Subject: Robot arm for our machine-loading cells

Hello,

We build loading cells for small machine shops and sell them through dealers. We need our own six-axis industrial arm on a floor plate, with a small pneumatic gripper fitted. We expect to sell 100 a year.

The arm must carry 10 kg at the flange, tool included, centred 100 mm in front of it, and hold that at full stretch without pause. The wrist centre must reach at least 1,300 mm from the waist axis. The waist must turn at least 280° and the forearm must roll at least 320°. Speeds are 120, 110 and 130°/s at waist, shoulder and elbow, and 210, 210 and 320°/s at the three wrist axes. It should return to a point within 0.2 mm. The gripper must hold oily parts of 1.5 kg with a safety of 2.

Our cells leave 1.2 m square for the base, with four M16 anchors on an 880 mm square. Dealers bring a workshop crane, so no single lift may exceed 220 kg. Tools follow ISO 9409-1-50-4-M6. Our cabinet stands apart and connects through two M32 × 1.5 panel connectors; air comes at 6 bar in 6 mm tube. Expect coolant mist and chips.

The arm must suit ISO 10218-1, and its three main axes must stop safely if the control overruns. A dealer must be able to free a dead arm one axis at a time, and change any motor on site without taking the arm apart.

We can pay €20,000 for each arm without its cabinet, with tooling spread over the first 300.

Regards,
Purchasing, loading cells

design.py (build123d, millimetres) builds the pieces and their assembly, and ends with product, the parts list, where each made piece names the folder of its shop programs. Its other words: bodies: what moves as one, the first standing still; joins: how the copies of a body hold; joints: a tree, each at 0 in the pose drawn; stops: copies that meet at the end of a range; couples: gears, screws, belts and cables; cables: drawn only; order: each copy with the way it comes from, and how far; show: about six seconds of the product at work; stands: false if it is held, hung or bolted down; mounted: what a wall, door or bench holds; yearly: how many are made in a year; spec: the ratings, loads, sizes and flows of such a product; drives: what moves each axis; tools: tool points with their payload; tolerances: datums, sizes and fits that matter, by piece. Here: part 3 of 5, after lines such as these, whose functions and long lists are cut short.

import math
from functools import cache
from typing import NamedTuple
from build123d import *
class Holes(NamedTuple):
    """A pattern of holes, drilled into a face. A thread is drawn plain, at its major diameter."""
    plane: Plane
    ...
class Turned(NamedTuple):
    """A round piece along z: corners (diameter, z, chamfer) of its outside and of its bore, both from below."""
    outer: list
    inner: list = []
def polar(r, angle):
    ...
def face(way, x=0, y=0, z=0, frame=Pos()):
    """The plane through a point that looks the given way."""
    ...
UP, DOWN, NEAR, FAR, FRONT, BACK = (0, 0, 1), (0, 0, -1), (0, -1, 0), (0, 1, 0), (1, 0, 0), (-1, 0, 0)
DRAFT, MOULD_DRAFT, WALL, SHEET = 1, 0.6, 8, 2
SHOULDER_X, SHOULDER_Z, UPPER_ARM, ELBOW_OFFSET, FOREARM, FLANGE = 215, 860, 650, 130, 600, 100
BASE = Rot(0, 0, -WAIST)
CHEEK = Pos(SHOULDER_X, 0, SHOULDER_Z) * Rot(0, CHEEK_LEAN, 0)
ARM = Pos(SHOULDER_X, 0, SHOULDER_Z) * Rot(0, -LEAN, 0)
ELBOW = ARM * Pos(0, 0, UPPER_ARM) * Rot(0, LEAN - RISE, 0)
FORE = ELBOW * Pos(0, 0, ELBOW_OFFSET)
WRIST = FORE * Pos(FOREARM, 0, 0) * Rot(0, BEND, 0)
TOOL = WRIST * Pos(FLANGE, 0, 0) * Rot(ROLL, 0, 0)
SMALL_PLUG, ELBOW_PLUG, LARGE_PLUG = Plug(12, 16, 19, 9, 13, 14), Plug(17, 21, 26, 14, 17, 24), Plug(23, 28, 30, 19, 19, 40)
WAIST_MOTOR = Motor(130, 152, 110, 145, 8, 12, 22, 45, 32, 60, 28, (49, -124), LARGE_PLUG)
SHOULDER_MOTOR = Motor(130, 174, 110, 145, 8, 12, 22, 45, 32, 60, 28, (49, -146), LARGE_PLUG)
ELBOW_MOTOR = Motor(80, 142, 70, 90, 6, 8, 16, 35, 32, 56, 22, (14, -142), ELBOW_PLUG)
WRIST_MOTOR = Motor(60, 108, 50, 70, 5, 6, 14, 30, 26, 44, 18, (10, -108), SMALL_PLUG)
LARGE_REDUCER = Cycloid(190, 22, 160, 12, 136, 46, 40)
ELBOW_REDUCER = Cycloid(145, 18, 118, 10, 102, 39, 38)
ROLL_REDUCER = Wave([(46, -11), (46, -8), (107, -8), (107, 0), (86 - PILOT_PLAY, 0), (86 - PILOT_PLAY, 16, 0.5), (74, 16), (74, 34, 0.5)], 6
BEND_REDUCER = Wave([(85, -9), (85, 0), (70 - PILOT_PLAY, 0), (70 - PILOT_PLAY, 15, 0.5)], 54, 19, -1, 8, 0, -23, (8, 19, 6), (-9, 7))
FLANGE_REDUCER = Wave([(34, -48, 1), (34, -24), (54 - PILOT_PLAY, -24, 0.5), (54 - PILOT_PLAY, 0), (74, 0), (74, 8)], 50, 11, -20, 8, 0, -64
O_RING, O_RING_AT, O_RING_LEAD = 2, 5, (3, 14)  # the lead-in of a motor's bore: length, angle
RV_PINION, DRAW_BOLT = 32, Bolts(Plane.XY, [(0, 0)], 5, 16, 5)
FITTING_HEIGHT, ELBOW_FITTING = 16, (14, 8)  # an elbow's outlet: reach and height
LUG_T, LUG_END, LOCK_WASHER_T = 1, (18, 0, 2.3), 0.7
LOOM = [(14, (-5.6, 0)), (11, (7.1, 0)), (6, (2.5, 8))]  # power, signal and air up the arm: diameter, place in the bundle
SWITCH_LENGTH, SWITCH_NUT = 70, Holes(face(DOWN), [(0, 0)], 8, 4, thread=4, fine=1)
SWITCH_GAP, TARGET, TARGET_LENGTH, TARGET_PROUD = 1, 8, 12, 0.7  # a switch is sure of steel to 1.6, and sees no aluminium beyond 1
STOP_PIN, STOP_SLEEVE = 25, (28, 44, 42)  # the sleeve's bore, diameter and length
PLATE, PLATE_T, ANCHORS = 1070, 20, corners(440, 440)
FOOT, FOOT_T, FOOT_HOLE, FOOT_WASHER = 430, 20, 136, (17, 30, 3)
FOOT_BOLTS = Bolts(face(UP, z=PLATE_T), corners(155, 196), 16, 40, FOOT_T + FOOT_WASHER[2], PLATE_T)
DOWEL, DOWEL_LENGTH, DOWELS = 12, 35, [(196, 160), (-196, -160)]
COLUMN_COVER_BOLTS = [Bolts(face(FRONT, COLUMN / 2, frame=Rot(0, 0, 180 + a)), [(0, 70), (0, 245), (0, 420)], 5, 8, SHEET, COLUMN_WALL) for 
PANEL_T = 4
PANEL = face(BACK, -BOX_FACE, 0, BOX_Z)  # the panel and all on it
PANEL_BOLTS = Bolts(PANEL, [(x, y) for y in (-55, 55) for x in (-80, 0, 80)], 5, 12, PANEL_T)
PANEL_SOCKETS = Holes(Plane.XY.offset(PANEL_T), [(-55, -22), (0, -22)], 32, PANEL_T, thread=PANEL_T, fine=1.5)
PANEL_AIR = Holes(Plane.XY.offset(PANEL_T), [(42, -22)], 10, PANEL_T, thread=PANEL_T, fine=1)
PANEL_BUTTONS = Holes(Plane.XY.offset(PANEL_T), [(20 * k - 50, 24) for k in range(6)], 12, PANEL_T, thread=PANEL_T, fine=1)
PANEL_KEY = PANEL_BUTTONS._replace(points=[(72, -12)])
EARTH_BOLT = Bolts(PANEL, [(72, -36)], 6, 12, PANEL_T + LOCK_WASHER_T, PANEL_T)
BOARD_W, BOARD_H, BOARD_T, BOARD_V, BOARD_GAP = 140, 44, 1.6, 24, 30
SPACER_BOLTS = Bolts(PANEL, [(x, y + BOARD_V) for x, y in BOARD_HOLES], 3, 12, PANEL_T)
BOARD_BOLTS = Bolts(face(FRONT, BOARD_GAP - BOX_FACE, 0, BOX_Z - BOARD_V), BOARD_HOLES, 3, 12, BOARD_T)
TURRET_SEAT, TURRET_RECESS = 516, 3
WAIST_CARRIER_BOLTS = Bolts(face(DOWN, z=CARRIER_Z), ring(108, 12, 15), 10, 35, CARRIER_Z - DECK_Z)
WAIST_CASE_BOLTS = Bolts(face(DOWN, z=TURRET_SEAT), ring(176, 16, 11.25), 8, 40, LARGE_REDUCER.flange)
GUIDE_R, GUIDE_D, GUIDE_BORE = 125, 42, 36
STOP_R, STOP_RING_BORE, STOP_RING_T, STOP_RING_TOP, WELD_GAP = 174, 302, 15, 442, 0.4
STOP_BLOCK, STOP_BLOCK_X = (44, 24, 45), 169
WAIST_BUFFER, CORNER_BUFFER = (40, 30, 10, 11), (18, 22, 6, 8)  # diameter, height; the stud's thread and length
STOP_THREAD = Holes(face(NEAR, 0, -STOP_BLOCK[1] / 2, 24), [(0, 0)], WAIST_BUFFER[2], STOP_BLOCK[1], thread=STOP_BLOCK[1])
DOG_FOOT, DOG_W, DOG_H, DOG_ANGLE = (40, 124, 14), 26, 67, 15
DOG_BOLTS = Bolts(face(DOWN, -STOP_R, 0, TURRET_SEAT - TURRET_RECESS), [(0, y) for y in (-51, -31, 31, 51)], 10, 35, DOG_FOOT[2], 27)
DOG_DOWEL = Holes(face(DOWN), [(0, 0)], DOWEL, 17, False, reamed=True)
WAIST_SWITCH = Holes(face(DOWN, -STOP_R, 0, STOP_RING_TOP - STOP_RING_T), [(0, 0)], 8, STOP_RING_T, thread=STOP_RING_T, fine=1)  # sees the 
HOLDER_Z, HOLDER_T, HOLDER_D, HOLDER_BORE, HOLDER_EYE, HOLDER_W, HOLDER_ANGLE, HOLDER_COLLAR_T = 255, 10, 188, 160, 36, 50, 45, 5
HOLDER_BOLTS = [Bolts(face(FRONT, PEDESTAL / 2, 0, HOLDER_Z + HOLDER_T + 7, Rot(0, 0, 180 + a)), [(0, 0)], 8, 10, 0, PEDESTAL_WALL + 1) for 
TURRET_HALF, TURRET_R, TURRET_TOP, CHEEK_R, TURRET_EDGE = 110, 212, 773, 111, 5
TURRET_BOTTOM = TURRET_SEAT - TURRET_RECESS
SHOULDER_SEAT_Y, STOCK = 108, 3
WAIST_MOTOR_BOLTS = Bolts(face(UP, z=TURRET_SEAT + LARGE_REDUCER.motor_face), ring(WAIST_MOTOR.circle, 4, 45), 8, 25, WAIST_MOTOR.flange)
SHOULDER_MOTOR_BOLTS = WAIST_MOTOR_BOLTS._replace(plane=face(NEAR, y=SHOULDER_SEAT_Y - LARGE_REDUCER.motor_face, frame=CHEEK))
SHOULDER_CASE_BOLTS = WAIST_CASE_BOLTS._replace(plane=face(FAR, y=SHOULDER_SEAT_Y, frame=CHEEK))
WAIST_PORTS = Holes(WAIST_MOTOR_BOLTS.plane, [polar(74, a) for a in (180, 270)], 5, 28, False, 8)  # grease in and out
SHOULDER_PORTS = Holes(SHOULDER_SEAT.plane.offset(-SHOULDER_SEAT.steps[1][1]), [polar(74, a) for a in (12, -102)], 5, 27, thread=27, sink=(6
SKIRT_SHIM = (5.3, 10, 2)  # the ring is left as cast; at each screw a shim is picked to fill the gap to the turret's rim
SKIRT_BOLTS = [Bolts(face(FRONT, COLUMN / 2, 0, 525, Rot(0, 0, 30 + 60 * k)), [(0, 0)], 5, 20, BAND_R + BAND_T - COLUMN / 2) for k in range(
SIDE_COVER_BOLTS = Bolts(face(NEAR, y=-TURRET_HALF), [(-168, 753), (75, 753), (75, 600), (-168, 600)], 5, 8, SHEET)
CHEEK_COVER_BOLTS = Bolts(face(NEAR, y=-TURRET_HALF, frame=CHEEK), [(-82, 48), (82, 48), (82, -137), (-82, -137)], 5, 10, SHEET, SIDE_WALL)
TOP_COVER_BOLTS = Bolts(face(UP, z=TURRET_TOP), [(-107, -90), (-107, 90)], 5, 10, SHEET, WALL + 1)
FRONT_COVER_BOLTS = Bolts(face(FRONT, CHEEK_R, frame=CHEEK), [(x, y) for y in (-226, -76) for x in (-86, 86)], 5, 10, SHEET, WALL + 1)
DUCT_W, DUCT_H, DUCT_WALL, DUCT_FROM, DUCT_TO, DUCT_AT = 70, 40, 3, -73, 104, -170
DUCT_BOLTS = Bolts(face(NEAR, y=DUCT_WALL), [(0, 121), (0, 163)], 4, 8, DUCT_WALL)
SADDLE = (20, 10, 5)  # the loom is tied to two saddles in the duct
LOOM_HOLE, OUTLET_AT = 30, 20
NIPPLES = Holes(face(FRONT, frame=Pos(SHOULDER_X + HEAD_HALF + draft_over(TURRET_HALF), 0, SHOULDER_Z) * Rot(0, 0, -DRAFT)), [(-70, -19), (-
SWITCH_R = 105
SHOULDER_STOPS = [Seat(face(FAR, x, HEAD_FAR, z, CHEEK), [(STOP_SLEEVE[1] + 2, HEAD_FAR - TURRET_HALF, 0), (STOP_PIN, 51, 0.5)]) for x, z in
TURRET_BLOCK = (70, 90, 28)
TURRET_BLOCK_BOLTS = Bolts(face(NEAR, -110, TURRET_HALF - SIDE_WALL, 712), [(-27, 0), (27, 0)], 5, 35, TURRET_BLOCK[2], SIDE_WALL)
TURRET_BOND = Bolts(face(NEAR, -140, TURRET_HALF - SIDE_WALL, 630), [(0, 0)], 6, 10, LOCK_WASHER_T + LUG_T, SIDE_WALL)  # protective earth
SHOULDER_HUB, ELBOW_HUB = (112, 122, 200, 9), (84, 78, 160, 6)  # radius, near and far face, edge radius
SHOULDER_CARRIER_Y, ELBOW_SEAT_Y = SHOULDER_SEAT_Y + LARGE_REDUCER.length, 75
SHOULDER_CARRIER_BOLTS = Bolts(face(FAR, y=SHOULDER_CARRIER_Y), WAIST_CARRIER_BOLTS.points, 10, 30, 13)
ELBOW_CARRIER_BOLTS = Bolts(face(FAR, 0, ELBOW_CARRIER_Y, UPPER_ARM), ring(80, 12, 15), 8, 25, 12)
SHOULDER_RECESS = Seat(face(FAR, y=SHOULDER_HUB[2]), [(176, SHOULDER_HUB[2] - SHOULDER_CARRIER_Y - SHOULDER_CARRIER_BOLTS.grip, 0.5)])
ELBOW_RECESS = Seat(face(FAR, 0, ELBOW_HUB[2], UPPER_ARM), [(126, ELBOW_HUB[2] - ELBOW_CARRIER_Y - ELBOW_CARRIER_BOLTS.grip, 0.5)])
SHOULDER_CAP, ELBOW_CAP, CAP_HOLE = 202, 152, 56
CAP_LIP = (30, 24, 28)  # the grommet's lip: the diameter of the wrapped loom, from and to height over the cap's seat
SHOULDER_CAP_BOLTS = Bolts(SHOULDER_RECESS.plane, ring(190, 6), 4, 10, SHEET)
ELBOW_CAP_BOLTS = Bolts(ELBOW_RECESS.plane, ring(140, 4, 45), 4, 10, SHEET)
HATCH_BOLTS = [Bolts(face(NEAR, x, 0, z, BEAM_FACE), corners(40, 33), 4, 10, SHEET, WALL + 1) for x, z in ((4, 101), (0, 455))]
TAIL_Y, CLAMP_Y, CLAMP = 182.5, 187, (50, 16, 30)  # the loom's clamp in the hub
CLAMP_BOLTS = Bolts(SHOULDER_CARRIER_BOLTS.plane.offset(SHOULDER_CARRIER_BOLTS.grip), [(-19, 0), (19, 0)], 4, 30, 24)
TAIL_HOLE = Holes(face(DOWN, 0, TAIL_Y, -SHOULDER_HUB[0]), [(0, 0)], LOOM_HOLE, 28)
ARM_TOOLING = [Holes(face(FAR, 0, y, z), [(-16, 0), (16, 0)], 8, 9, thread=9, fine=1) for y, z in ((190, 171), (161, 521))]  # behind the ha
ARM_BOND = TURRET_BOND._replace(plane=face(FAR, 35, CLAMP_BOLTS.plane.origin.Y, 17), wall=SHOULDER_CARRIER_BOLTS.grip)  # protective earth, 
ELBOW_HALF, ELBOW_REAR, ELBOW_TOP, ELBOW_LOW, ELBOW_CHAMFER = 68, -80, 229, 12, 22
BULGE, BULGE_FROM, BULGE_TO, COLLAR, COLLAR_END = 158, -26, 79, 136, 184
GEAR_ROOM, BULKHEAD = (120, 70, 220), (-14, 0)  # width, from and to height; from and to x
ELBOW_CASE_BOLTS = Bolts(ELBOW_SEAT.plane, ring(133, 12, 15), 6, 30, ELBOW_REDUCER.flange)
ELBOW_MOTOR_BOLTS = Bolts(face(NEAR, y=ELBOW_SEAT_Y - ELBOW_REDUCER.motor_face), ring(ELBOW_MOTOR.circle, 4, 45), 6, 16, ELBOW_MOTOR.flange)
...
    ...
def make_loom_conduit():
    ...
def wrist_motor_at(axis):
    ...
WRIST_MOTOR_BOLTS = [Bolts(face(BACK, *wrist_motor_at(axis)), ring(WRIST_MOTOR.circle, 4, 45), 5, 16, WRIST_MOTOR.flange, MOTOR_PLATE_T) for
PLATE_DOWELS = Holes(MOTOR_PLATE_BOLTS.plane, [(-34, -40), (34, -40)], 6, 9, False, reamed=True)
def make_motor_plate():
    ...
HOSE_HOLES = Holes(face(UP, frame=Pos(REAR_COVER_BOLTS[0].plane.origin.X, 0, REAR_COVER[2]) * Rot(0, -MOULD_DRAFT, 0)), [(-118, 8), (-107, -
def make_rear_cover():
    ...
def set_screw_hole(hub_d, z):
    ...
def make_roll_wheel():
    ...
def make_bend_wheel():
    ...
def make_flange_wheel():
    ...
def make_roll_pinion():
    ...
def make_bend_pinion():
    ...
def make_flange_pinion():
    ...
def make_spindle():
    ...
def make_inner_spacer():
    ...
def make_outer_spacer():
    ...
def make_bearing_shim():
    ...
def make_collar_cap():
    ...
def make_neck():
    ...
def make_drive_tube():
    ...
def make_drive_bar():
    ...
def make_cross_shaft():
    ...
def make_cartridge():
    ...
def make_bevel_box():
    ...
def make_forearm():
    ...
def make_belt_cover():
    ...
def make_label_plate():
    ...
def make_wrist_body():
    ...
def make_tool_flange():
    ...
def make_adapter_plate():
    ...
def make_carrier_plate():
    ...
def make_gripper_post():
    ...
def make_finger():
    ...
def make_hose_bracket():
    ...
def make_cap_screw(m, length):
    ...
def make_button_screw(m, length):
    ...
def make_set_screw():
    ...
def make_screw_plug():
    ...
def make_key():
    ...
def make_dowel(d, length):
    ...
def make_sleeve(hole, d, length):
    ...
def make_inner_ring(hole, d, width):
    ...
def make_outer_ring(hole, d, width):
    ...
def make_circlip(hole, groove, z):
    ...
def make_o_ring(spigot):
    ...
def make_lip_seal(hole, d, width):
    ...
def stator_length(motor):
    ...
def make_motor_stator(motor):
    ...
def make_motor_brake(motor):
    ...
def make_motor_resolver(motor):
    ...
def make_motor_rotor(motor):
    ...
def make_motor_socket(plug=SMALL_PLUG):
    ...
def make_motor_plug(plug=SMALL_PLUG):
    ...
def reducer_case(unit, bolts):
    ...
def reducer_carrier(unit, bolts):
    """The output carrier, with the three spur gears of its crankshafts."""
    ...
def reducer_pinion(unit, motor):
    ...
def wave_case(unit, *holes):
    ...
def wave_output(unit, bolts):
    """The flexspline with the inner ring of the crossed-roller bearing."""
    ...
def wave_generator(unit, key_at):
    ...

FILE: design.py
@cache
def make_mitre_gear(hole):
    """The cones' apex is the origin. Flanks are straight between root, pitch line and tip"""
    pitch = BEVEL_MODULE * BEVEL_TEETH / 2
    step = BEVEL_MODULE * math.sqrt(0.5)
    flank = [(pitch * (pitch + k * step) / (pitch - k * step), math.degrees(width * BEVEL_MODULE / 2 / (pitch + k * step))) for k, width in ((-1.25, 1.8), (0, 1.48), (1, 0.66))]
    teeth = [polar(r, 360 * k / BEVEL_TEETH + side * half) for k in range(BEVEL_TEETH) for side in (-1, 1) for r, half in flank[::-side]]
    with BuildPart() as part:
        loft([Pos(0, 0, z) * figure([(x * z / pitch, y * z / pitch) for x, y in teeth]) for z in (8, 16)], ruled=True)
        spin([(0, BEVEL_TOE), (19.5 - BEVEL_TOE, BEVEL_TOE), (11, 8.5), (2 * pitch - 8.5, 8.5), (12, 2 * pitch - 12), (0, 2 * pitch - 12)], mode=Mode.INTERSECT)
        turn(Turned([(24, 2 * pitch - 12), (24, 24, 0.5), (hole + 2.8, 24), (hole + 2.8, BEVEL_BACK)]))
        rod(hole, 0, BEVEL_BACK, mode=Mode.SUBTRACT)
        keyway(hole, BEVEL_BACK)
        drill(set_screw_hole(24, BEVEL_SCREW_AT))
    return part.part


@cache
def make_pulley():
    with BuildPart() as part:
        with BuildSketch(Plane.XY.offset(2.5)):
            Circle(PULLEY_D / 2)
            with PolarLocations(PULLEY_D / 2 - 0.6, PULLEY_TEETH):
                Circle(1.55, mode=Mode.SUBTRACT)
        extrude(amount=BELT_W + 1)
        rod(11, 0, 1)
        rod(36, 1, 2.5)
        rod(36, PULLEY_W - 1.5, PULLEY_W)
        rod(BAR_D, 0, PULLEY_W, mode=Mode.SUBTRACT)
        keyway(BAR_D, PULLEY_W)
        drill(set_screw_hole(PULLEY_D, PULLEY_SCREW_AT))
    return part.part


def belt_outline(station, out):
    """Round both pulleys and under the idler, so far out from the pulleys' tips."""
    r, idler, z = PULLEY_D / 2 + out, IDLER / 2 + BELT_T - out, IDLER_Z[station]
    touches = []
    for x, side in ((station, 1), (FOREARM, -1)):
        way = math.degrees(math.atan2(z, IDLER_X - x) + side * math.acos((r + idler) / math.hypot(IDLER_X - x, z)))
        touches.append((Vector(x, 0) + polar(r, way), Vector(IDLER_X, z) - polar(idler, way)))
    with BuildSketch() as outline:
        with BuildLine():
            Line((station, -r), (FOREARM, -r))
            ThreePointArc((FOREARM, -r), (FOREARM + r, 0), touches[1][0])
            Line(*touches[1])
            ThreePointArc(touches[1][1], (IDLER_X, z - idler), touches[0][1])
            Line(*touches[0][::-1])
            ThreePointArc(touches[0][0], (station - r, 0), (station, -r))
        make_face()
    return outline.sketch


def make_belt(station):
    with BuildPart() as part:
        slab(belt_outline(station, BELT_T), -BELT_W / 2, BELT_W / 2)
        slab(belt_outline(station, 0), -BELT_W / 2, BELT_W / 2, mode=Mode.SUBTRACT)
    return part.part


@cache
def make_idler_eccentric():
    with BuildPart() as part:
        turn(Turned([(26, 0), (26, 2), (IDLER_JOURNAL, 2), (IDLER_JOURNAL, 13), (26, 13), (26, 14.5)]))
        slab(hexagon(4), 8, 14.5, face(UP, -6), Mode.SUBTRACT)
        drill(IDLER_BOLTS[0].clear(14.5))
    return part.part


@cache
def make_buffer(d, height, m, stud):
    return turned(Turned([(m, -stud, 0.5), (m, 0), (d, 0), (d, height, 2)]))


@cache
def make_earth_lug():
    end, _, height = LUG_END
    with BuildPart() as part:
        rod(12, 0, LUG_T, bore=6.4)
        slab(oblong(5, end, -1.8, 1.8), 0, LUG_T)
        rod(4.4, 10, end, face(FRONT, z=height))
    return part.part


def make_earth_nut():
    return plate(hexagon(10), 5.2, Holes(face(DOWN), [(0, 0)], EARTH_BOLT.m, 5.2))


@cache
def make_grease_nipple():
    with BuildPart() as part:
        turn(Turned([(6, -16, 0.5), (6, 11), (4, 13), (6.5, 15), (6.5, 17), (4, 19)]))
        slab(hexagon(9), 0, 7)
        rod(2, -16, 19, mode=Mode.SUBTRACT)
    return part.part


def make_grease_vent():
    with BuildPart() as part:
        turn(Turned([(6, -16, 0.5), (6, 14), (7, 14), (7, 19, 1)]))
        slab(hexagon(9), 0, 7)
        rod(3, -16, 19, mode=Mode.SUBTRACT)
    return part.part


@cache
def make_home_switch():
    return turned(Turned([(8, 0, 0.5), (8, SWITCH_LENGTH, 0.5)]))


@cache
def make_switch_nut():
    return plate(hexagon(13), SWITCH_NUT.depth, SWITCH_NUT)


@cache
def make_panel_socket():
    with BuildPart() as part:
        turn(Turned([(PANEL_SOCKETS.d, -14, 1), (PANEL_SOCKETS.d, 0), (39, 0), (39, 24, 1)], [(33, 10), (33, 24)]))
        slab(hexagon(41), 0, 5)
        slab(oblong(-1.5, 1.5, 14.5, 17.5), 10, 22)
    return part.part


@cache
def make_push_fitting(m, length, tube):
    body = max(m + 3, tube + 4)
    with BuildPart() as part:
        turn(Turned([(m, -length, 0.5), (m, 0), (body, 0), (body, FITTING_HEIGHT - 2), (body + 1, FITTING_HEIGHT - 2), (body + 1, FITTING_HEIGHT)]))
        slab(hexagon(body + 1), 0, 5)
        rod(min(m / 2, tube - 1.5), -length, FITTING_HEIGHT, mode=Mode.SUBTRACT)
    return part.part


@cache
def make_elbow_fitting():
    reach, height = ELBOW_FITTING
    with BuildPart() as part:
        turn(Turned([(5, -4, 0.5), (5, 0), (9, 0), (9, 13, 1)]))
        slab(hexagon(10), 0, 3)
        turn(Turned([(7, 0), (7, reach - 2), (8, reach - 2), (8, reach)]), face(FAR, z=height))
        rod(2, -4, height, mode=Mode.SUBTRACT)
        rod(2.5, -1.5, reach, face(FAR, z=height), Mode.SUBTRACT)
    return part.part


def panel_switch():
    turn(Turned([(12, -14, 0.5), (12, 0), (14, 0), (14, 8, 0.5)]))
    slab(hexagon(15), 0, 2)
    for x in (-3, 3):
        slab(oblong(x - 0.3, x + 0.3, -1.4, 1.4), -19, -14)


@cache
def make_push_button():
    """The plunger lies 3 below the rim of its guard."""
    with BuildPart() as part:
        panel_switch()
        rod(12, 2, 8, mode=Mode.SUBTRACT)
        rod(9, 2, 5)
    return part.part


def make_key_switch():
    with BuildPart() as part:
        panel_switch()
        slab(oblong(-0.8, 0.8, -3, 3), -2, 8, mode=Mode.SUBTRACT)
    return part.part


@cache
def make_board_spacer():
    with BuildPart() as part:
        slab(hexagon(5.5), -BOARD_GAP, 0)
        rod(3, -BOARD_GAP, 0, mode=Mode.SUBTRACT)
    return part.part


def junction_block(size, bolts):
    return plate(oblong(-size[0] / 2, size[0] / 2, -size[1] / 2, size[1] / 2, 3), size[2], bolts.clear())


@cache
def make_grommet(hole, wall, lip):
    return turned(Turned([(hole + lip, -1.5, 0.6), (hole + lip, 0), (hole, 0), (hole, wall), (hole + 5, wall), (hole + 5, wall + 2, 1)], [(hole - 4, -1.5, 1), (hole - 4, wall + 2, 1)]))


def make_cap_grommet():
    """A cone, whose lip closes round the loom where that has come onto the elbow's axis."""
    (lip, low, high), hole, top = CAP_LIP, CAP_HOLE, SHEET + 2
    return turned(Turned([(hole + 3, -1.5, 0.6), (hole + 3, 0), (hole, 0), (hole, SHEET), (hole + 5, SHEET), (hole + 5, top, 1), (hole, top), (lip + 4, low), (lip + 4, high, 0.5)],
                         [(hole - 4, -1.5, 1), (hole - 4, top), (lip, low), (lip, high)]))


SADDLE_THREAD = DUCT_BOLTS._replace(points=[(0, 0)], wall=SADDLE[2]).tapped(Plane.XY)


@cache
def make_loom_saddle():
    length, width, height = SADDLE
    with BuildPart() as part:
        slab(oblong(-length / 2, length / 2, -width / 2, width / 2, 2), -height, 0)
        for x in (-6.5, 6.5):
            slab(oblong(x - 1, x + 1, -3, 3), -height, 0, mode=Mode.SUBTRACT)
            slab(oblong(*sorted((x, 2 * x)), -3, 3), -2, 0, mode=Mode.SUBTRACT)
        drill(SADDLE_THREAD)
    return part.part


def make_loom_clamp():
    length, width, height = CLAMP
    with BuildPart() as part:
        slab(oblong(-length / 2, length / 2, -width / 2, width / 2, 2), 0, height)
        for d, (side, lift) in LOOM:
            rod(d, -width, width, face(FAR, -side, 0, CLAMP_Y - lift - CLAMP_BOLTS.plane.origin.Y), Mode.SUBTRACT)
        drill(CLAMP_BOLTS.clear(height))
    return part.part


@cache
def make_loom_grommet():
    with BuildPart() as part:
        turn(Turned([(LOOM_HOLE + 1.5, -WALL - 2, 1), (LOOM_HOLE + 1.5, -WALL), (LOOM_HOLE, -WALL), (LOOM_HOLE, 0), (LOOM_HOLE + 6, 0), (LOOM_HOLE + 6, 3, 1)]))
        rod(LOOM_HOLE - 4, -12, 4, mode=Mode.SUBTRACT)
    return part.part


def make_loom_bushing():
    """It lines the hub's hole, and its bell mouth eases the loop's bend."""
    d = LOOM_HOLE
    return turned(Turned([(d, -25, 1), (d, 0), (d + 4, 0), (d + 8, 12, 1)], [(d - 4, -25), (d - 4, 3), (d - 2, 8), (d + 3, 12)]))


VALVE_PORTS = Holes(face(FRONT, 4, 0, 0), [(-11, 36), (-11, 50)], 5, 7, False, 6)
SUPPLY_PORTS = Holes(face(BACK, -64, 0, 48), [(11, 0), (-11, 0)], 5, 7, False, 6)
GRIPPER_PORTS = Holes(face(FAR, 0, GRIPPER[1] / 2, 16), [(-18, 0), (4, 0)], 5, 7, False, 6)


def make_valve_manifold():
    with BuildPart() as part:
        slab(oblong(-28, 28, -36, 36, 2), 0, VALVE_BOLTS.grip)
        slab(oblong(-28, 0, -23, 23, 1), 0, 29)
        drill(VALVE_BOLTS.clear())
    return part.part


def make_valves():
    with BuildPart() as part:
        for y in (-11, 11):
            slab(oblong(-28, 4, y - 10, y + 10, 2), 29, 57)
            slab(oblong(-64, -26, y - 9, y + 9, 3), 34, 57)
        slab(oblong(-60, -24, -18, 18), 55, 60)
        drill(VALVE_PORTS, SUPPLY_PORTS)
    return part.part


def make_valve_terminal():
    with BuildPart() as part:
        slab(oblong(-82, -18, -20, 20), 60, 96)
        fillet(part.edges(), 2)
        for x in (-60, -38):
            rod(10, 0, 2, face(NEAR, x, -20, 78))
    return part.part


def jaw_foot(play=0):
    return figure([(-9 - play, 31 - play), (9 + play, 31 - play), (9 + play, 36 + play), (6 + play, 36 + play), (6 + play, JAW_TOP), (-6 - play, JAW_TOP), (-6 - play, 36 + play), (-9 - play, 36 + play)])


def make_gripper_body():
    length, width, height = GRIPPER
    with BuildPart() as part:
        slab(oblong(-length / 2, length / 2, -width / 2, width / 2, 2), 0, height)
        slab(oblong(-length / 2, length / 2, -13, 13), height, 38)
        for low, high in ((-JAW_AT - 10, -1), (1, JAW_AT + 10)):
            slab(jaw_foot(0.05), low, high, Plane.YZ, Mode.SUBTRACT)
        drill(GRIPPER_BOLTS.tapped(face(DOWN)), GRIPPER_PORTS)
    return part.part


@cache
def make_gripper_jaw():
    with BuildPart() as part:
        slab(jaw_foot(), 1 - JAW_AT + JAW_STROKE, 10, Plane.YZ)
        slab(oblong(-10, 12, -13, 13), 38.5, JAW_TOP)
        drill(Holes(Plane.XY.offset(JAW_TOP), FINGER_BOLTS.points, 3, 5.5))
    return part.part


# ================================================================ places
FLIP, QUARTER = Rot(180, 0, 0), Rot(0, 0, 90)


def at(way, x=0, y=0, z=0, frame=Pos()):
    return face(way, x, y, z, frame).location


def places(holes, frame=Pos()):
    return [frame * holes.plane.location * Pos(x, y) for x, y in holes.points]


def screws(frame, *joints, kind=make_cap_screw):
    return [frame * head * kind(b.m, b.length) for b in joints for head in b.heads()]


def set_screw(frame, hole, z, key=KEY):
    return frame * at(FRONT, hole / 2 + key.side - key.sunk + 5, 0, z) * make_set_screw()


def shaft_key(frame, d, z):
    return frame * at(FRONT, d / 2 - KEY.sunk, 0, z) * make_key()


def input_rings(unit, frame, make):
    return [frame * Pos(0, 0, z) * make(*unit.bearing) for z in unit.bearings_at]


def sockets(motor, frame):
    """For power, and for signals."""
    return [frame * Pos(side * motor.socket[0], 0, motor.socket[1]) * QUARTER * FLIP for side in (-1, 1)]


def brake(motor, frame):
    return frame * Pos(0, 0, -stator_length(motor)) * make_motor_brake(motor)


def resolver(motor, frame):
    return frame * Pos(0, 0, motor.cap_length - motor.length) * make_motor_resolver(motor)


WAIST_UNIT, SHOULDER_UNIT, ELBOW_UNIT = WAIST_CASE_BOLTS.plane.location, SHOULDER_CASE_BOLTS.plane.location, ELBOW * ELBOW_CASE_BOLTS.plane.location
WAIST_CARRIER, SHOULDER_CARRIER, ELBOW_CARRIER = BASE * WAIST_UNIT, at(FAR, y=SHOULDER_SEAT_Y, frame=ARM), at(FAR, 0, ELBOW_SEAT_Y, UPPER_ARM, ARM)
ROLL_UNIT, BEND_UNIT, FLANGE_UNIT = at(FRONT, BULKHEAD[0], frame=FORE), at(FAR, FOREARM, -CARTRIDGE_Y, frame=FORE), at(FRONT, FLANGE_SEAT_X, frame=WRIST)
WAIST_DRIVE, SHOULDER_DRIVE, ELBOW_DRIVE = WAIST_MOTOR_BOLTS.plane.location * FLIP, SHOULDER_MOTOR_BOLTS.plane.location * FLIP, ELBOW * ELBOW_MOTOR_BOLTS.plane.location * FLIP * QUARTER
WRIST_DRIVES = [at(FRONT, *wrist_motor_at(axis), ELBOW) * Rot(0, 0, 90 * (axis == "roll")) for axis in MOTOR_ANGLES]
WRIST_ROTORS = [at(FRONT, *wrist_motor_at(axis), ELBOW) * Rot(0, 0, 2 * angle + 90 + 180 / TEETH) for axis, angle in MOTOR_ANGLES.items()]
PINIONS = [rotor * Pos(0, 0, PINIONS_FROM - ELBOW_REAR + MOTOR_PLATE_T) for rotor in WRIST_ROTORS]
WHEELS = [at(FRONT, x, frame=FORE) * QUARTER for x in WHEELS_AT.values()]
SOCKETS = [*sockets(WAIST_MOTOR, WAIST_DRIVE * QUARTER)[::-1], *sockets(SHOULDER_MOTOR, SHOULDER_DRIVE), *sockets(ELBOW_MOTOR, ELBOW_DRIVE), *[s for drive in WRIST_DRIVES for s in sockets(WRIST_MOTOR, drive)]]
PLUGS = [plug for motor in (WAIST_MOTOR, SHOULDER_MOTOR, ELBOW_MOTOR, *[WRIST_MOTOR] * 3) for plug in (motor.power, SMALL_PLUG)]
PLUG_PLACES = {size: [s for s, plug in zip(SOCKETS, PLUGS) if plug is size] for size in PLUGS}
CROSSES = [at(NEAR, BEND_STATION, frame=FORE), at(FAR, FLANGE_STATION, frame=FORE), at(FAR, frame=WRIST)]
TUBE_MITRE = at(BACK, BEND_STATION, frame=FORE) * Rot(0, 0, -90)
MITRES = [*CROSSES, at(FRONT, FLANGE_STATION, frame=FORE) * QUARTER, at(FRONT, frame=WRIST) * QUARTER]
PULLEYS = [cross * Pos(0, 0, FOREARM_HALF) for cross in (*CROSSES, at(NEAR, FOREARM, frame=FORE))]
CROSS_BEARINGS = [cross * Pos(0, 0, z) for cross in CROSSES for z in (BEVEL_BACK, FOREARM_HALF - 6)]
TUBE_BEARINGS = [at(FRONT, x, frame=FORE) for x in (SPINDLE_X, BEND_STATION - BEVEL_BACK - 5)]
BAR_BEARING, WRIST_BEARING = at(FRONT, FLANGE_STATION + BEVEL_BACK, frame=FORE), at(FAR, y=BEVEL_BACK, frame=WRIST)
BELT_Y = FOREARM_HALF + PULLEY_SCREW_AT
ON_PANEL, ON_STOP, VALVES, HAND = BASE * PANEL.location, BASE * Pos(STOP_BLOCK_X, 0, STOP_RING_TOP), ELBOW * VALVE_BOLTS.plane.location, at(FRONT, GRIPPER_X, frame=TOOL)
JAWS = [HAND * Rot(0, 0, angle) * Pos(JAW_AT, 0) for angle in (0, 180)]
DUCT = CHEEK * Plane((CHEEK_R + SHEET + DUCT_H, DUCT_FROM, DUCT_AT), DOWN, FAR).location
OUTLET = (CHEEK_R + SHEET + DUCT_H - OUTLET_AT, DUCT_TO + WALL, DUCT_AT)
HOLDER, DOG = BASE * Pos(0, 0, HOLDER_Z) * Rot(0, 0, HOLDER_ANGLE), DOG_BOLTS.plane.location
STOP_PINS = [frame * seat.plane.offset(-pin_face(seat)).location for frame, seat in ((Pos(), SHOULDER_STOPS[0]), (ELBOW, ELBOW_STOP), (Pos(), SHOULDER_STOPS[1]))]
GREASE_FITTINGS = [p * Pos(0, 0, -SHOULDER_PORTS.depth) * FLIP for p in places(SHOULDER_PORTS)]
GREASE_PORTS = [*places(WAIST_PORTS), *places(ELBOW_PORTS, ELBOW), *places(GEAR_ROOM_PORTS, ELBOW), *places(FOREARM_PORTS, FORE), *places(WRIST_PORTS, at(FRONT, frame=WRIST))]
BONDS = [TURRET_BOND.plane.location * QUARTER, ELBOW * ELBOW_BOND.plane.location, ARM * ARM_BOND.plane.location * Rot(0, 0, 180)]
EARTH_WASHERS = [places(EARTH_BOLT, BASE)[0] * Pos(0, 0, PANEL_T), *BONDS]
EARTH_LUGS = [places(EARTH_BOLT, BASE)[0] * Rot(0, 180, 0), *[p * Pos(0, 0, LOCK_WASHER_T) for p in BONDS]]
HOSE_EXITS, SUPPLIES = places(HOSE_HOLES, ELBOW), places(SUPPLY_PORTS, VALVES)
SWITCHES = [at(DOWN, -STOP_R, 0, TURRET_BOTTOM - DOG_H - SWITCH_GAP, BASE), at(NEAR, 0, SHOULDER_HUB[1] - TARGET_PROUD - SWITCH_GAP, -SWITCH_R, CHEEK),
            at(NEAR, ELBOW_SWITCH_AT[0], ELBOW_HUB[1] - TARGET_PROUD - SWITCH_GAP, -ELBOW_SWITCH_AT[1], ELBOW), at(FAR, ROLL_SWITCH.plane.origin.X, SPINDLE_TARGET.plane.origin.X + SWITCH_GAP, frame=FORE)]
SWITCH_NUTS = [*places(WAIST_SWITCH, BASE), at(NEAR, 0, SHOULDER_MOTOR_BOLTS.plane.origin.Y - STOCK, -SWITCH_R, CHEEK),
               at(NEAR, ELBOW_SWITCH_AT[0], ELBOW_MOTOR_BOLTS.plane.origin.Y - STOCK, -ELBOW_SWITCH_AT[1], ELBOW), *places(ROLL_SWITCH, ELBOW)]

if __name__ == "__main__":
    assembly = Compound(children=[
        BASE * make_floor_plate(),  # Floor plate-1
        BASE * Pos(0, 0, PLATE_T) * make_foot(),  # Foot-1
        *[p * Pos(0, 0, FOOT_T) * make_sleeve(*FOOT_WASHER) for p in places(FOOT_BOLTS, BASE)],  # Foot washer
        *screws(BASE, FOOT_BOLTS),  # Foot screw
        *[BASE * Pos(x, y, 3) * make_dowel(DOWEL, DOWEL_LENGTH) for x, y in DOWELS],  # Foot dowel
        BASE * make_column(),  # Column-1
        BASE * make_pedestal(),  # Pedestal-1
        BASE * make_deck(),  # Deck-1
        BASE * make_column_cover(),  # Column cover-1
        *screws(BASE, *COLUMN_COVER_BOLTS, kind=make_button_screw),  # Column cover screw
        ON_PANEL * make_connector_box(),  # Connector box-1
        ON_PANEL * make_connector_panel(),  # Connector panel-1
        *screws(BASE, PANEL_BOLTS),  # Panel screw
        *[p * make_panel_socket() for p in places(PANEL_SOCKETS, ON_PANEL)],  # Panel socket
        *[p * make_push_fitting(10, 14, 6) for p in places(PANEL_AIR, ON_PANEL)],  # Air inlet
        *[p * make_push_button() for p in places(PANEL_BUTTONS, ON_PANEL)],  # Brake button
        *[p * make_key_switch() for p in places(PANEL_KEY, ON_PANEL)],  # Key switch
        *screws(BASE, EARTH_BOLT),  # Earth screw
        *[p * make_earth_lug() for p in EARTH_LUGS],  # Earth lug
        *[p * make_sleeve(6.4, 11, LOCK_WASHER_T) for p in EARTH_WASHERS],  # Earth washer
        EARTH_LUGS[0] * Pos(0, 0, LUG_T) * make_earth_nut(),  # Earth nut-1
        *screws(Pos(), TURRET_BOND) + screws(ELBOW, ELBOW_BOND) + screws(ARM, ARM_BOND),  # Bond screw
        *[p * make_board_spacer() for p in places(SPACER_BOLTS, BASE)],  # Board spacer
        *screws(BASE, SPACER_BOLTS),  # Spacer screw
        BASE * BOARD_BOLTS.plane.location * make_brake_board(),  # Brake board-1
        *screws(BASE, BOARD_BOLTS),  # Board screw
        ON_STOP * make_stop_block(),  # Stop block-1
        BASE * make_stop_ring(),  # Stop ring-1
        *[ON_STOP * Rot(0, 0, angle) * STOP_THREAD.plane.location * make_buffer(*WAIST_BUFFER) for angle in (0, 180)],  # Waist buffer
        DOG * make_stop_dog(),  # Stop dog-1
        DOG * Pos(0, 0, DOG_DOWEL.depth - 1 - DOWEL_LENGTH) * make_dowel(DOWEL, DOWEL_LENGTH),  # Dog dowel-1
        *screws(Pos(), DOG_BOLTS),  # Stop screw
        BASE * Pos(0, 0, HOLDER_Z - HOLDER_COLLAR_T) * make_holder_collar(),  # Holder collar-1
        HOLDER * make_cable_holder(),  # Cable holder-1
        *screws(BASE, *HOLDER_BOLTS),  # Holder screw

        WAIST_UNIT * reducer_case(LARGE_REDUCER, WAIST_CASE_BOLTS),  # Waist reducer case-1
        WAIST_CARRIER * reducer_carrier(LARGE_REDUCER, SHOULDER_CARRIER_BOLTS),  # Waist reducer carrier-1
        WAIST_UNIT * reducer_pinion(LARGE_REDUCER, WAIST_MOTOR),  # Waist input gear-1
        *[unit * Pos(0, 0, LARGE_REDUCER.length - 13) * make_lip_seal(136, 147, 7) for unit in (WAIST_UNIT, SHOULDER_UNIT)],  # Large reducer seal
        *[unit * Pos(0, 0, -O_RING_AT) * make_o_ring(LARGE_REDUCER.spigot) for unit in (WAIST_UNIT, SHOULDER_UNIT)],  # Large reducer O-ring
        *screws(BASE, WAIST_CARRIER_BOLTS),  # Waist carrier screw
        *screws(Pos(), WAIST_CASE_BOLTS),  # Waist case screw
        WAIST_DRIVE * make_motor_stator(WAIST_MOTOR),  # Waist stator-1
        WAIST_DRIVE * make_motor_rotor(WAIST_MOTOR),  # Waist rotor-1
        brake(WAIST_MOTOR, WAIST_DRIVE),  # Waist brake-1
        resolver(WAIST_MOTOR, WAIST_DRIVE),  # Waist resolver-1
        SOCKETS[0] * make_motor_socket(LARGE_PLUG),  # Waist power socket-1
        SOCKETS[1] * make_motor_socket(),  # Waist socket-1
        *[drive * Pos(0, 0, O_RING_AT) * make_o_ring(WAIST_MOTOR.spigot) for drive in (WAIST_DRIVE, SHOULDER_DRIVE)],  # Large motor O-ring
        *screws(Pos(), WAIST_MOTOR_BOLTS),  # Waist motor screw
        *[s for drive, motor in ((WAIST_DRIVE, WAIST_MOTOR), (SHOULDER_DRIVE, SHOULDER_MOTOR), (ELBOW_DRIVE, ELBOW_MOTOR)) for s in screws(drive * Pos(0, 0, motor.shaft_length), DRAW_BOLT)],  # Input gear screw

        Pos() * make_turret(),  # Turret-1
        Pos(-GUIDE_R, 0, TURRET_SEAT) * make_guide_tube(),  # Guide tube-1
        Pos() * make_skirt_ring(),  # Skirt ring-1
        *[b.plane.location * make_sleeve(*SKIRT_SHIM) for b in SKIRT_BOLTS],  # Skirt shim
        Pos() * make_skirt_band(),  # Skirt band-1
        *screws(Pos(), *SKIRT_BOLTS, kind=make_button_screw),  # Skirt screw
        SIDE_COVER_BOLTS.plane.location * make_side_cover(),  # Side cover-1
        CHEEK_COVER_BOLTS.plane.location * make_cheek_cover(),  # Cheek cover-1
        TOP_COVER_BOLTS.plane.location * make_top_cover(),  # Top cover-1
        FRONT_COVER_BOLTS.plane.location * make_front_cover(),  # Front cover-1
        DUCT * make_cable_duct(),  # Cable duct-1
        DUCT * Pos(0, 0, -SHEET) * make_duct_end(),  # Duct end-1
        DUCT * Pos(0, 0, DUCT_TO - DUCT_FROM) * make_duct_outlet(),  # Duct outlet-1
        *[p * make_loom_saddle() for p in places(DUCT_BOLTS, DUCT)],  # Loom saddle
        *screws(DUCT, DUCT_BOLTS),  # Duct screw
        *screws(Pos(), SIDE_COVER_BOLTS, kind=make_button_screw),  # Side cover screw
        *screws(Pos(), CHEEK_COVER_BOLTS, kind=make_button_screw),  # Cheek cover screw
        *screws(Pos(), TOP_COVER_BOLTS, kind=make_button_screw),  # Top cover screw
        *screws(Pos(), FRONT_COVER_BOLTS, kind=make_button_screw),  # Front cover screw
        places(NIPPLES)[0] * make_grease_nipple(),  # Grease nipple-1
        places(NIPPLES)[1] * make_grease_vent(),  # Grease vent-1
        *[p * make_push_fitting(5, 6, 4) for p in GREASE_FITTINGS],  # Grease fitting
        *[p * make_cap_screw(5, 6) for p in GREASE_PORTS],  # Grease plug
        *[p * make_shoulder_stop_pin() for p in STOP_PINS[::2]],  # Shoulder stop pin
        STOP_PINS[1] * make_elbow_stop_pin(),  # Elbow stop pin-1
        *[p * make_sleeve(*STOP_SLEEVE) for p in STOP_PINS],  # Stop sleeve
        TURRET_BLOCK_BOLTS.plane.location * junction_block(TURRET_BLOCK, TURRET_BLOCK_BOLTS),  # Turret junction-1
        *screws(Pos(), TURRET_BLOCK_BOLTS),  # Turret junction screw
        *[p * make_home_switch() for p in SWITCHES],  # Home switch
        *[p * make_switch_nut() for p in SWITCH_NUTS],  # Switch nut
        *[s * make_motor_plug() for s in PLUG_PLACES[SMALL_PLUG]],  # Motor plug
        *[s * make_motor_plug(ELBOW_PLUG) for s in PLUG_PLACES[ELBOW_PLUG]],  # Elbow motor plug
        *[s * make_motor_plug(LARGE_PLUG) for s in PLUG_PLACES[LARGE_PLUG]],  # Large motor plug

        SHOULDER_UNIT * reducer_case(LARGE_REDUCER, SHOULDER_CASE_BOLTS),  # Shoulder reducer case-1
        SHOULDER_CARRIER * reducer_carrier(LARGE_REDUCER, SHOULDER_CARRIER_BOLTS),  # Shoulder reducer carrier-1
        SHOULDER_UNIT * reducer_pinion(LARGE_REDUCER, SHOULDER_MOTOR),  # Shoulder input gear-1
        *screws(Pos(), SHOULDER_CASE_BOLTS),  # Shoulder case screw
        *screws(ARM, SHOULDER_CARRIER_BOLTS),  # Shoulder carrier screw
        SHOULDER_DRIVE * make_motor_stator(SHOULDER_MOTOR),  # Shoulder stator-1
        SHOULDER_DRIVE * make_motor_rotor(SHOULDER_MOTOR),  # Shoulder rotor-1
        brake(SHOULDER_MOTOR, SHOULDER_DRIVE),  # Shoulder brake-1
        resolver(SHOULDER_MOTOR, SHOULDER_DRIVE),  # Shoulder resolver-1
        SOCKETS[2] * make_motor_socket(LARGE_PLUG),  # Shoulder power socket-1
        SOCKETS[3] * make_motor_socket(),  # Shoulder socket-1
        *screws(Pos(), SHOULDER_MOTOR_BOLTS),  # Shoulder motor screw

        ARM * make_upper_arm(),  # Upper arm-1
        *[p * Pos(0, 0, -0.5) * make_screw_plug() for holes in ARM_TOOLING for p in places(holes, ARM)],  # Arm plug

        *[ARM * b.plane.location * make_hatch() for b in HATCH_BOLTS],  # Hatch
        *screws(ARM, *HATCH_BOLTS, kind=make_button_screw),  # Hatch screw
        ARM * SHOULDER_RECESS.plane.location * make_shoulder_cap(),  # Shoulder cap-1
        ARM * ELBOW_RECESS.plane.location * make_elbow_cap(),  # Elbow cap-1
        ARM * ELBOW_RECESS.plane.location * make_cap_grommet(),  # Grommet-1
        ARM * CLAMP_BOLTS.plane.location * make_loom_clamp(),  # Loom clamp-1
        *screws(ARM, CLAMP_BOLTS),  # Loom clamp screw
        ARM * TAIL_HOLE.plane.location * make_loom_bushing(),  # Loom bushing-1
        *[places(holes, ARM)[0] * Pos(0, 0, TARGET_PROUD - TARGET_LENGTH) * make_dowel(TARGET, TARGET_LENGTH) for holes in ARM_TARGETS],  # Switch target
        *screws(ARM, SHOULDER_CAP_BOLTS, ELBOW_CAP_BOLTS, kind=make_button_screw),  # Hub cap screw

        ELBOW_UNIT * reducer_case(ELBOW_REDUCER, ELBOW_CASE_BOLTS),  # Elbow reducer case-1
        ELBOW_CARRIER * reducer_carrier(ELBOW_REDUCER, ELBOW_CARRIER_BOLTS),  # Elbow reducer carrier-1
        ELBOW_UNIT * QUARTER * reducer_pinion(ELBOW_REDUCER, ELBOW_MOTOR),  # Elbow input gear-1
        ELBOW_UNIT * Pos(0, 0, ELBOW_REDUCER.length - 13) * make_lip_seal(102, 113, 7),  # Elbow reducer seal-1
        ELBOW_UNIT * Pos(0, 0, -O_RING_AT) * make_o_ring(ELBOW_REDUCER.spigot),  # Elbow reducer O-ring-1
        *screws(ELBOW, ELBOW_CASE_BOLTS),  # Elbow case screw
        *screws(ARM, ELBOW_CARRIER_BOLTS),  # Elbow carrier screw
        ELBOW_DRIVE * make_motor_stator(ELBOW_MOTOR),  # Elbow stator-1
        ELBOW_DRIVE * make_motor_rotor(ELBOW_MOTOR),  # Elbow rotor-1
        brake(ELBOW_MOTOR, ELBOW_DRIVE),  # Elbow brake-1
        resolver(ELBOW_MOTOR, ELBOW_DRIVE),  # Elbow resolver-1
        SOCKETS[4] * make_motor_socket(ELBOW_PLUG),  # Elbow power socket-1
        SOCKETS[5] * make_motor_socket(),  # Elbow socket-1
        ELBOW_DRIVE * Pos(0, 0, O_RING_AT) * make_o_ring(ELBOW_MOTOR.spigot),  # Elbow motor O-ring-1
        *screws(ELBOW, ELBOW_MOTOR_BOLTS),  # Elbow motor screw
        ELBOW * make_elbow_housing(),  # Elbow housing-1
        *[p * make_loom_grommet() for p in (ELBOW * LOOM_INLET.plane.location, at(FAR, *OUTLET, CHEEK))],  # Loom grommet
        ELBOW * LID_BOLTS.plane.location * make_elbow_lid(),  # Elbow lid-1
        *screws(ELBOW, LID_BOLTS, kind=make_button_screw),  # Lid screw
        *[p * make_button_screw(4, 6) for holes in ELBOW_PLUGS for p in places(holes, ELBOW)],  # Plug screw
        *[p * make_buffer(*CORNER_BUFFER) for p in places(ELBOW_BUFFER, ELBOW)],  # Elbow buffer
        at(BACK, BULKHEAD[1], LOOM_Y, LOOM_Z, ELBOW) * make_loom_conduit(),  # Loom conduit-1
        ELBOW * make_motor_plate(),  # Motor plate-1
        *screws(ELBOW, MOTOR_PLATE_BOLTS),  # Motor plate screw
        *[p * Pos(0, 0, -7) * make_dowel(6, 16) for p in places(PLATE_DOWELS, ELBOW)],  # Plate dowel
        ELBOW * ELBOW_BLOCK_BOLTS.plane.location * junction_block(ELBOW_BLOCK, ELBOW_BLOCK_BOLTS),  # Elbow junction-1
        *screws(ELBOW, ELBOW_BLOCK_BOLTS),  # Elbow junction screw
        ELBOW * make_rear_cover(),  # Rear cover-1
        *[p * Pos(0, 0, -REAR_COVER_WALL) * make_grommet(HOSE_HOLES.d, REAR_COVER_WALL, 1.4) for p in HOSE_EXITS],  # Hose grommet
        *screws(ELBOW, *REAR_COVER_BOLTS, kind=make_button_screw),  # Rear cover screw

        WRIST_DRIVES[0] * make_motor_stator(WRIST_MOTOR),  # Roll stator-1
        WRIST_ROTORS[0] * make_motor_rotor(WRIST_MOTOR),  # Roll rotor-1
        brake(WRIST_MOTOR, WRIST_DRIVES[0]),  # Roll brake-1
        resolver(WRIST_MOTOR, WRIST_DRIVES[0]),  # Roll resolver-1
        *[s * make_motor_socket() for s in SOCKETS[6:8]],  # Roll socket
        *[drive * make_motor_stator(WRIST_MOTOR) for drive in WRIST_DRIVES[1:]],  # Wrist stator
        *[rotor * make_motor_rotor(WRIST_MOTOR) for rotor in WRIST_ROTORS[1:]],  # Wrist rotor
        *[brake(WRIST_MOTOR, drive) for drive in WRIST_DRIVES[1:]],  # Wrist brake
        *[resolver(WRIST_MOTOR, drive) for drive in WRIST_DRIVES[1:]],  # Wrist resolver
        *[s * make_motor_socket() for s in SOCKETS[8:]],  # Wrist socket
        *screws(ELBOW, *WRIST_MOTOR_BOLTS),  # Wrist motor screw
        PINIONS[0] * make_roll_pinion(),  # Roll pinion-1
        PINIONS[1] * make_bend_pinion(),  # Bend pinion-1
        PINIONS[2] * make_flange_pinion(),  # Flange pinion-1
        *[set_screw(p, WRIST_MOTOR.shaft, PINION_SCREW_AT, MOTOR_KEY) for p in PINIONS],  # Pinion set screw
        WHEELS[0] * make_roll_wheel(),  # Roll wheel-1
        WHEELS[1] * make_bend_wheel(),  # Bend wheel-1
        WHEELS[2] * make_flange_wheel(),  # Flange wheel-1
        *[set_screw(p, size[0], 1.5 * GEAR_W) for p, size in zip(WHEELS, WHEEL_BORES.values())],  # Wheel set screw
        *[shaft_key(p, size[0], WHEEL_KEY_AT) for p, size in zip(WHEELS, WHEEL_BORES.values())],  # Wheel key

        ROLL_UNIT * wave_case(ROLL_REDUCER, ROLL_CASE_BOLTS.clear(plane=face(DOWN))),  # Roll circular spline-1
        ROLL_UNIT * wave_output(ROLL_REDUCER, SPINDLE_BOLTS),  # Roll flexspline-1
        ROLL_UNIT * QUARTER * wave_generator(ROLL_REDUCER, ROLL_REDUCER.shaft_end + WHEEL_KEY_AT),  # Roll wave generator-1
        *input_rings(ROLL_REDUCER, ROLL_UNIT, make_inner_ring),  # Roll input bearing inner
        *input_rings(ROLL_REDUCER, ROLL_UNIT, make_outer_ring),  # Roll input bearing outer
        *screws(ELBOW, ROLL_CASE_BOLTS),  # Roll case screw
        FORE * SPINDLE_BOLTS.plane.location * make_spindle(),  # Spindle-1
        *screws(FORE, SPINDLE_BOLTS),  # Spindle screw
        *[at(FRONT, x, frame=FORE) * make_inner_ring(*ROLL_BEARING) for x in ROLL_BEARINGS_AT],  # Roll bearing inner
        *[at(FRONT, x, frame=FORE) * make_outer_ring(*ROLL_BEARING) for x in ROLL_BEARINGS_AT],  # Roll bearing outer
        at(BACK, ROLL_BEARINGS_AT[1], frame=FORE) * make_inner_spacer(),  # Inner spacer-1
        at(BACK, ROLL_BEARINGS_AT[1], frame=FORE) * make_outer_spacer(),  # Outer spacer-1
        at(BACK, COLLAR_END - NECK_NOSE, frame=FORE) * make_bearing_shim(),  # Bearing shim-1
        ELBOW * COLLAR_SEAT.plane.location * make_collar_cap(),  # Collar cap-1
        at(FRONT, COLLAR_END + 4, frame=FORE) * make_lip_seal(90, 102, 6),  # Collar seal-1
        *screws(ELBOW, COLLAR_CAP_BOLTS),  # Collar cap screw
        FORE * NECK_BOLTS.plane.location * make_neck(),  # Neck-1
        *screws(FORE, NECK_BOLTS),  # Neck screw

        FORE * make_forearm(),  # Forearm-1
        *screws(FORE, FOREARM_BOLTS),  # Forearm screw
        *[p * Pos(0, 0, -8) * make_dowel(6, 16) for p in places(FOREARM_DOWEL, FORE)],  # Forearm dowel
        at(FRONT, BEVEL_BOX_X, frame=FORE) * make_bevel_box(),  # Bevel box-1
        *screws(FORE, BEVEL_BOX_BOLTS),  # Bevel box screw
        WHEELS[1] * make_drive_tube(),  # Drive tube-1
        *[WHEELS[1] * Pos(0, 0, z) * make_sleeve(BAR_D + 0.04, BUSH_D, BUSH_LENGTH) for z in (0, TUBE_LENGTH - BUSH_LENGTH)],  # Tube bush
        *[p * make_inner_ring(15, 24, 5) for p in TUBE_BEARINGS],  # Tube bearing inner
        *[p * make_outer_ring(15, 24, 5) for p in TUBE_BEARINGS],  # Tube bearing outer
        WHEELS[2] * make_drive_bar(),  # Drive bar-1
        BAR_BEARING * make_inner_ring(8, 22, 7),  # Bar bearing inner-1
        BAR_BEARING * make_outer_ring(8, 22, 7),  # Bar bearing outer-1
        at(FRONT, BEVEL_BOX_X, frame=FORE) * make_circlip(*CIRCLIPS["Tube"]),  # Tube circlip-1
        at(FRONT, BEVEL_BOX_X, frame=FORE) * make_circlip(*CIRCLIPS["Bar"]),  # Bar circlip-1
        TUBE_MITRE * make_mitre_gear(TUBE_D),  # Tube mitre gear-1
        *[p * make_mitre_gear(BAR_D) for p in MITRES],  # Mitre gear
        *[set_screw(p, BAR_D, BEVEL_SCREW_AT) for p in MITRES],  # Mitre set screw
        set_screw(TUBE_MITRE, TUBE_D, BEVEL_SCREW_AT),  # Mitre set screw-6
        *[shaft_key(p, BAR_D, BEVEL_SCREW_AT) for p in MITRES],  # Mitre key
        shaft_key(TUBE_MITRE, TUBE_D, BEVEL_SCREW_AT),  # Mitre key-6
        *[FORE * b.plane.location * make_cartridge() for b in CARTRIDGE_BOLTS],  # Cartridge
        *screws(FORE, *CARTRIDGE_BOLTS),  # Cartridge screw
        *[p * Pos(0, 0, BEVEL_TOE) * make_cross_shaft() for p in CROSSES],  # Cross shaft
        *[p * make_inner_ring(8, 19, 6) for p in CROSS_BEARINGS],  # Cross bearing inner
        *[p * make_outer_ring(8, 19, 6) for p in CROSS_BEARINGS],  # Cross bearing outer
        *[p * make_pulley() for p in PULLEYS],  # Pulley
        *[set_screw(p, BAR_D, PULLEY_SCREW_AT) for p in PULLEYS],  # Pulley set screw
        *[shaft_key(p, BAR_D, PULLEY_SCREW_AT) for p in PULLEYS],  # Pulley key
        at(NEAR, y=-BELT_Y, frame=FORE) * make_belt(BEND_STATION),  # Bend belt-1
        at(NEAR, y=BELT_Y, frame=FORE) * make_belt(FLANGE_STATION),  # Flange belt-1
        *[FORE * b.plane.location * make_idler_eccentric() for b in IDLER_BOLTS],  # Idler eccentric
        *[FORE * b.plane.location * Pos(0, 0, 2.2) * make_sleeve(IDLER_JOURNAL + 0.05, IDLER, 10.6) for b in IDLER_BOLTS],  # Idler roller
        *screws(FORE, *IDLER_BOLTS),  # Idler screw
        *[FORE * b.plane.location * make_belt_cover() for b in COVER_BOLTS],  # Belt cover
        FORE * LABEL_BOLTS[0].plane.location * Pos(0, 0, COVER_T) * make_label_plate(),  # Label plate-1
        *screws(FORE, *LABEL_BOLTS, kind=make_button_screw),  # Label screw
        *screws(FORE, *COVER_BOLTS),  # Belt cover screw

        BEND_UNIT * wave_case(BEND_REDUCER, BEND_CASE_BOLTS.clear(NOSE_THREAD.depth, face(DOWN)), NOSE_THREAD),  # Bend circular spline-1
        at(FAR, y=-CARTRIDGE_Y, frame=WRIST) * wave_output(BEND_REDUCER, WRIST_BOLTS),  # Bend flexspline-1
        BEND_UNIT * wave_generator(BEND_REDUCER, CARTRIDGE_Y - BELT_Y),  # Bend wave generator-1
        *input_rings(BEND_REDUCER, BEND_UNIT, make_inner_ring),  # Bend input bearing inner
        *input_rings(BEND_REDUCER, BEND_UNIT, make_outer_ring),  # Bend input bearing outer
        *screws(FORE, BEND_CASE_BOLTS),  # Bend case screw
        at(FRONT, frame=WRIST) * make_wrist_body(),  # Wrist body-1
        *screws(WRIST, WRIST_BOLTS),  # Wrist screw
        WRIST_BEARING * make_inner_ring(35, 47, 7),  # Wrist bearing inner-1
        WRIST_BEARING * make_outer_ring(35, 47, 7),  # Wrist bearing outer-1
        FLANGE_UNIT * wave_case(FLANGE_REDUCER, FLANGE_CASE_BOLTS.clear(WRIST_FRONT - FLANGE_SEAT_X)),  # Flange circular spline-1
        at(FRONT, FLANGE_SEAT_X - FLANGE, frame=TOOL) * wave_output(FLANGE_REDUCER, TOOL_FLANGE_BOLTS),  # Flange flexspline-1
        FLANGE_UNIT * QUARTER * wave_generator(FLANGE_REDUCER, BEVEL_SCREW_AT - FLANGE_SEAT_X),  # Flange wave generator-1
        *input_rings(FLANGE_REDUCER, FLANGE_UNIT, make_inner_ring),  # Flange input bearing inner
        *input_rings(FLANGE_REDUCER, FLANGE_UNIT, make_outer_ring),  # Flange input bearing outer
        *screws(WRIST, FLANGE_CASE_BOLTS),  # Flange case screw
        TOOL * TOOL_FLANGE_BOLTS.plane.location * make_tool_flange(),  # Tool flange-1
        *screws(TOOL, TOOL_FLANGE_BOLTS),  # Tool flange screw

        at(FRONT, -7, *TOOL_DOWEL[0], TOOL) * make_dowel(6, 16),  # Tool dowel-1
        at(FRONT, frame=TOOL) * make_adapter_plate(),  # Adapter plate-1
        *screws(TOOL, ADAPTER_BOLTS),  # Adapter screw
        at(FRONT, frame=TOOL) * make_gripper_post(),  # Gripper post-1
        TOOL * GRIPPER_BOLTS.plane.location * make_carrier_plate(),  # Carrier plate-1
        *[p * make_sleeve(4.3, 6, PLATE_GAP) for p in places(TIE_BOLTS, TOOL)],  # Tie sleeve
        *screws(TOOL, TIE_BOLTS),  # Tie screw
        HAND * make_gripper_body(),  # Gripper body-1
        *screws(TOOL, GRIPPER_BOLTS),  # Gripper screw
        *[jaw * make_gripper_jaw() for jaw in JAWS],  # Gripper jaw
        *[jaw * Pos(0, 0, JAW_TOP) * make_finger() for jaw in JAWS],  # Finger
        *[s for jaw in JAWS for s in screws(jaw * Pos(0, 0, JAW_TOP), FINGER_BOLTS)],  # Finger screw
        TOOL * BRACKET_BOLTS.plane.location * make_hose_bracket(),  # Hose bracket-1
        *screws(TOOL, BRACKET_BOLTS),  # Bracket screw
        VALVES * make_valve_manifold(),  # Valve manifold-1
        VALVES * make_valves(),  # Valves-1
        VALVES * make_valve_terminal(),  # Valve terminal-1
        *screws(ELBOW, VALVE_BOLTS),  # Valve screw
        *[p * make_push_fitting(5, 4, 4) for p in places(VALVE_PORTS, VALVES) + SUPPLIES[1:]],  # Air fitting
        *[p * make_elbow_fitting() for p in places(GRIPPER_PORTS, HAND)],  # Gripper fitting
        SUPPLIES[0] * make_push_fitting(5, 4, 6),  # Supply fitting-1
    ])


# ================================================================ cables
def point(frame, *xyz):
    return (frame * Pos(*xyz)).position


def heading(frame, way):
    return [round(v, 6) for v in point(frame, *way) - frame.position]


def on(body, frame, *points):
    return [(body, point(frame, *p)) for p in points]


def bent(way, radius):
    """The points of a cable that follows straight runs, with a bend at each corner."""
    runs = [(b[1] - a[1]).normalized() for a, b in zip(way, way[1:])]
    lengths = [(b[1] - a[1]).length for a, b in zip(way, way[1:])]
    wanted = [0] + [radius * math.tan(math.radians(a.get_angle(b)) / 2) for a, b in zip(runs, runs[1:])] + [0]
    shares = [min(1, 0.98 * length / (a + b + 0.01)) for length, a, b in zip(lengths, wanted, wanted[1:])]
    through = [(*way[0], runs[0])]
    for k, (body, corner) in enumerate(way[1:-1]):
        back = wanted[k + 1] * min(shares[k:k + 2])
        through += [(body, corner - runs[k] * back, runs[k]), (body, corner + runs[k + 1] * back, runs[k + 1])] if back > 1 else [(body, corner, runs[k])]
    return through + [(*way[-1], runs[-1])]
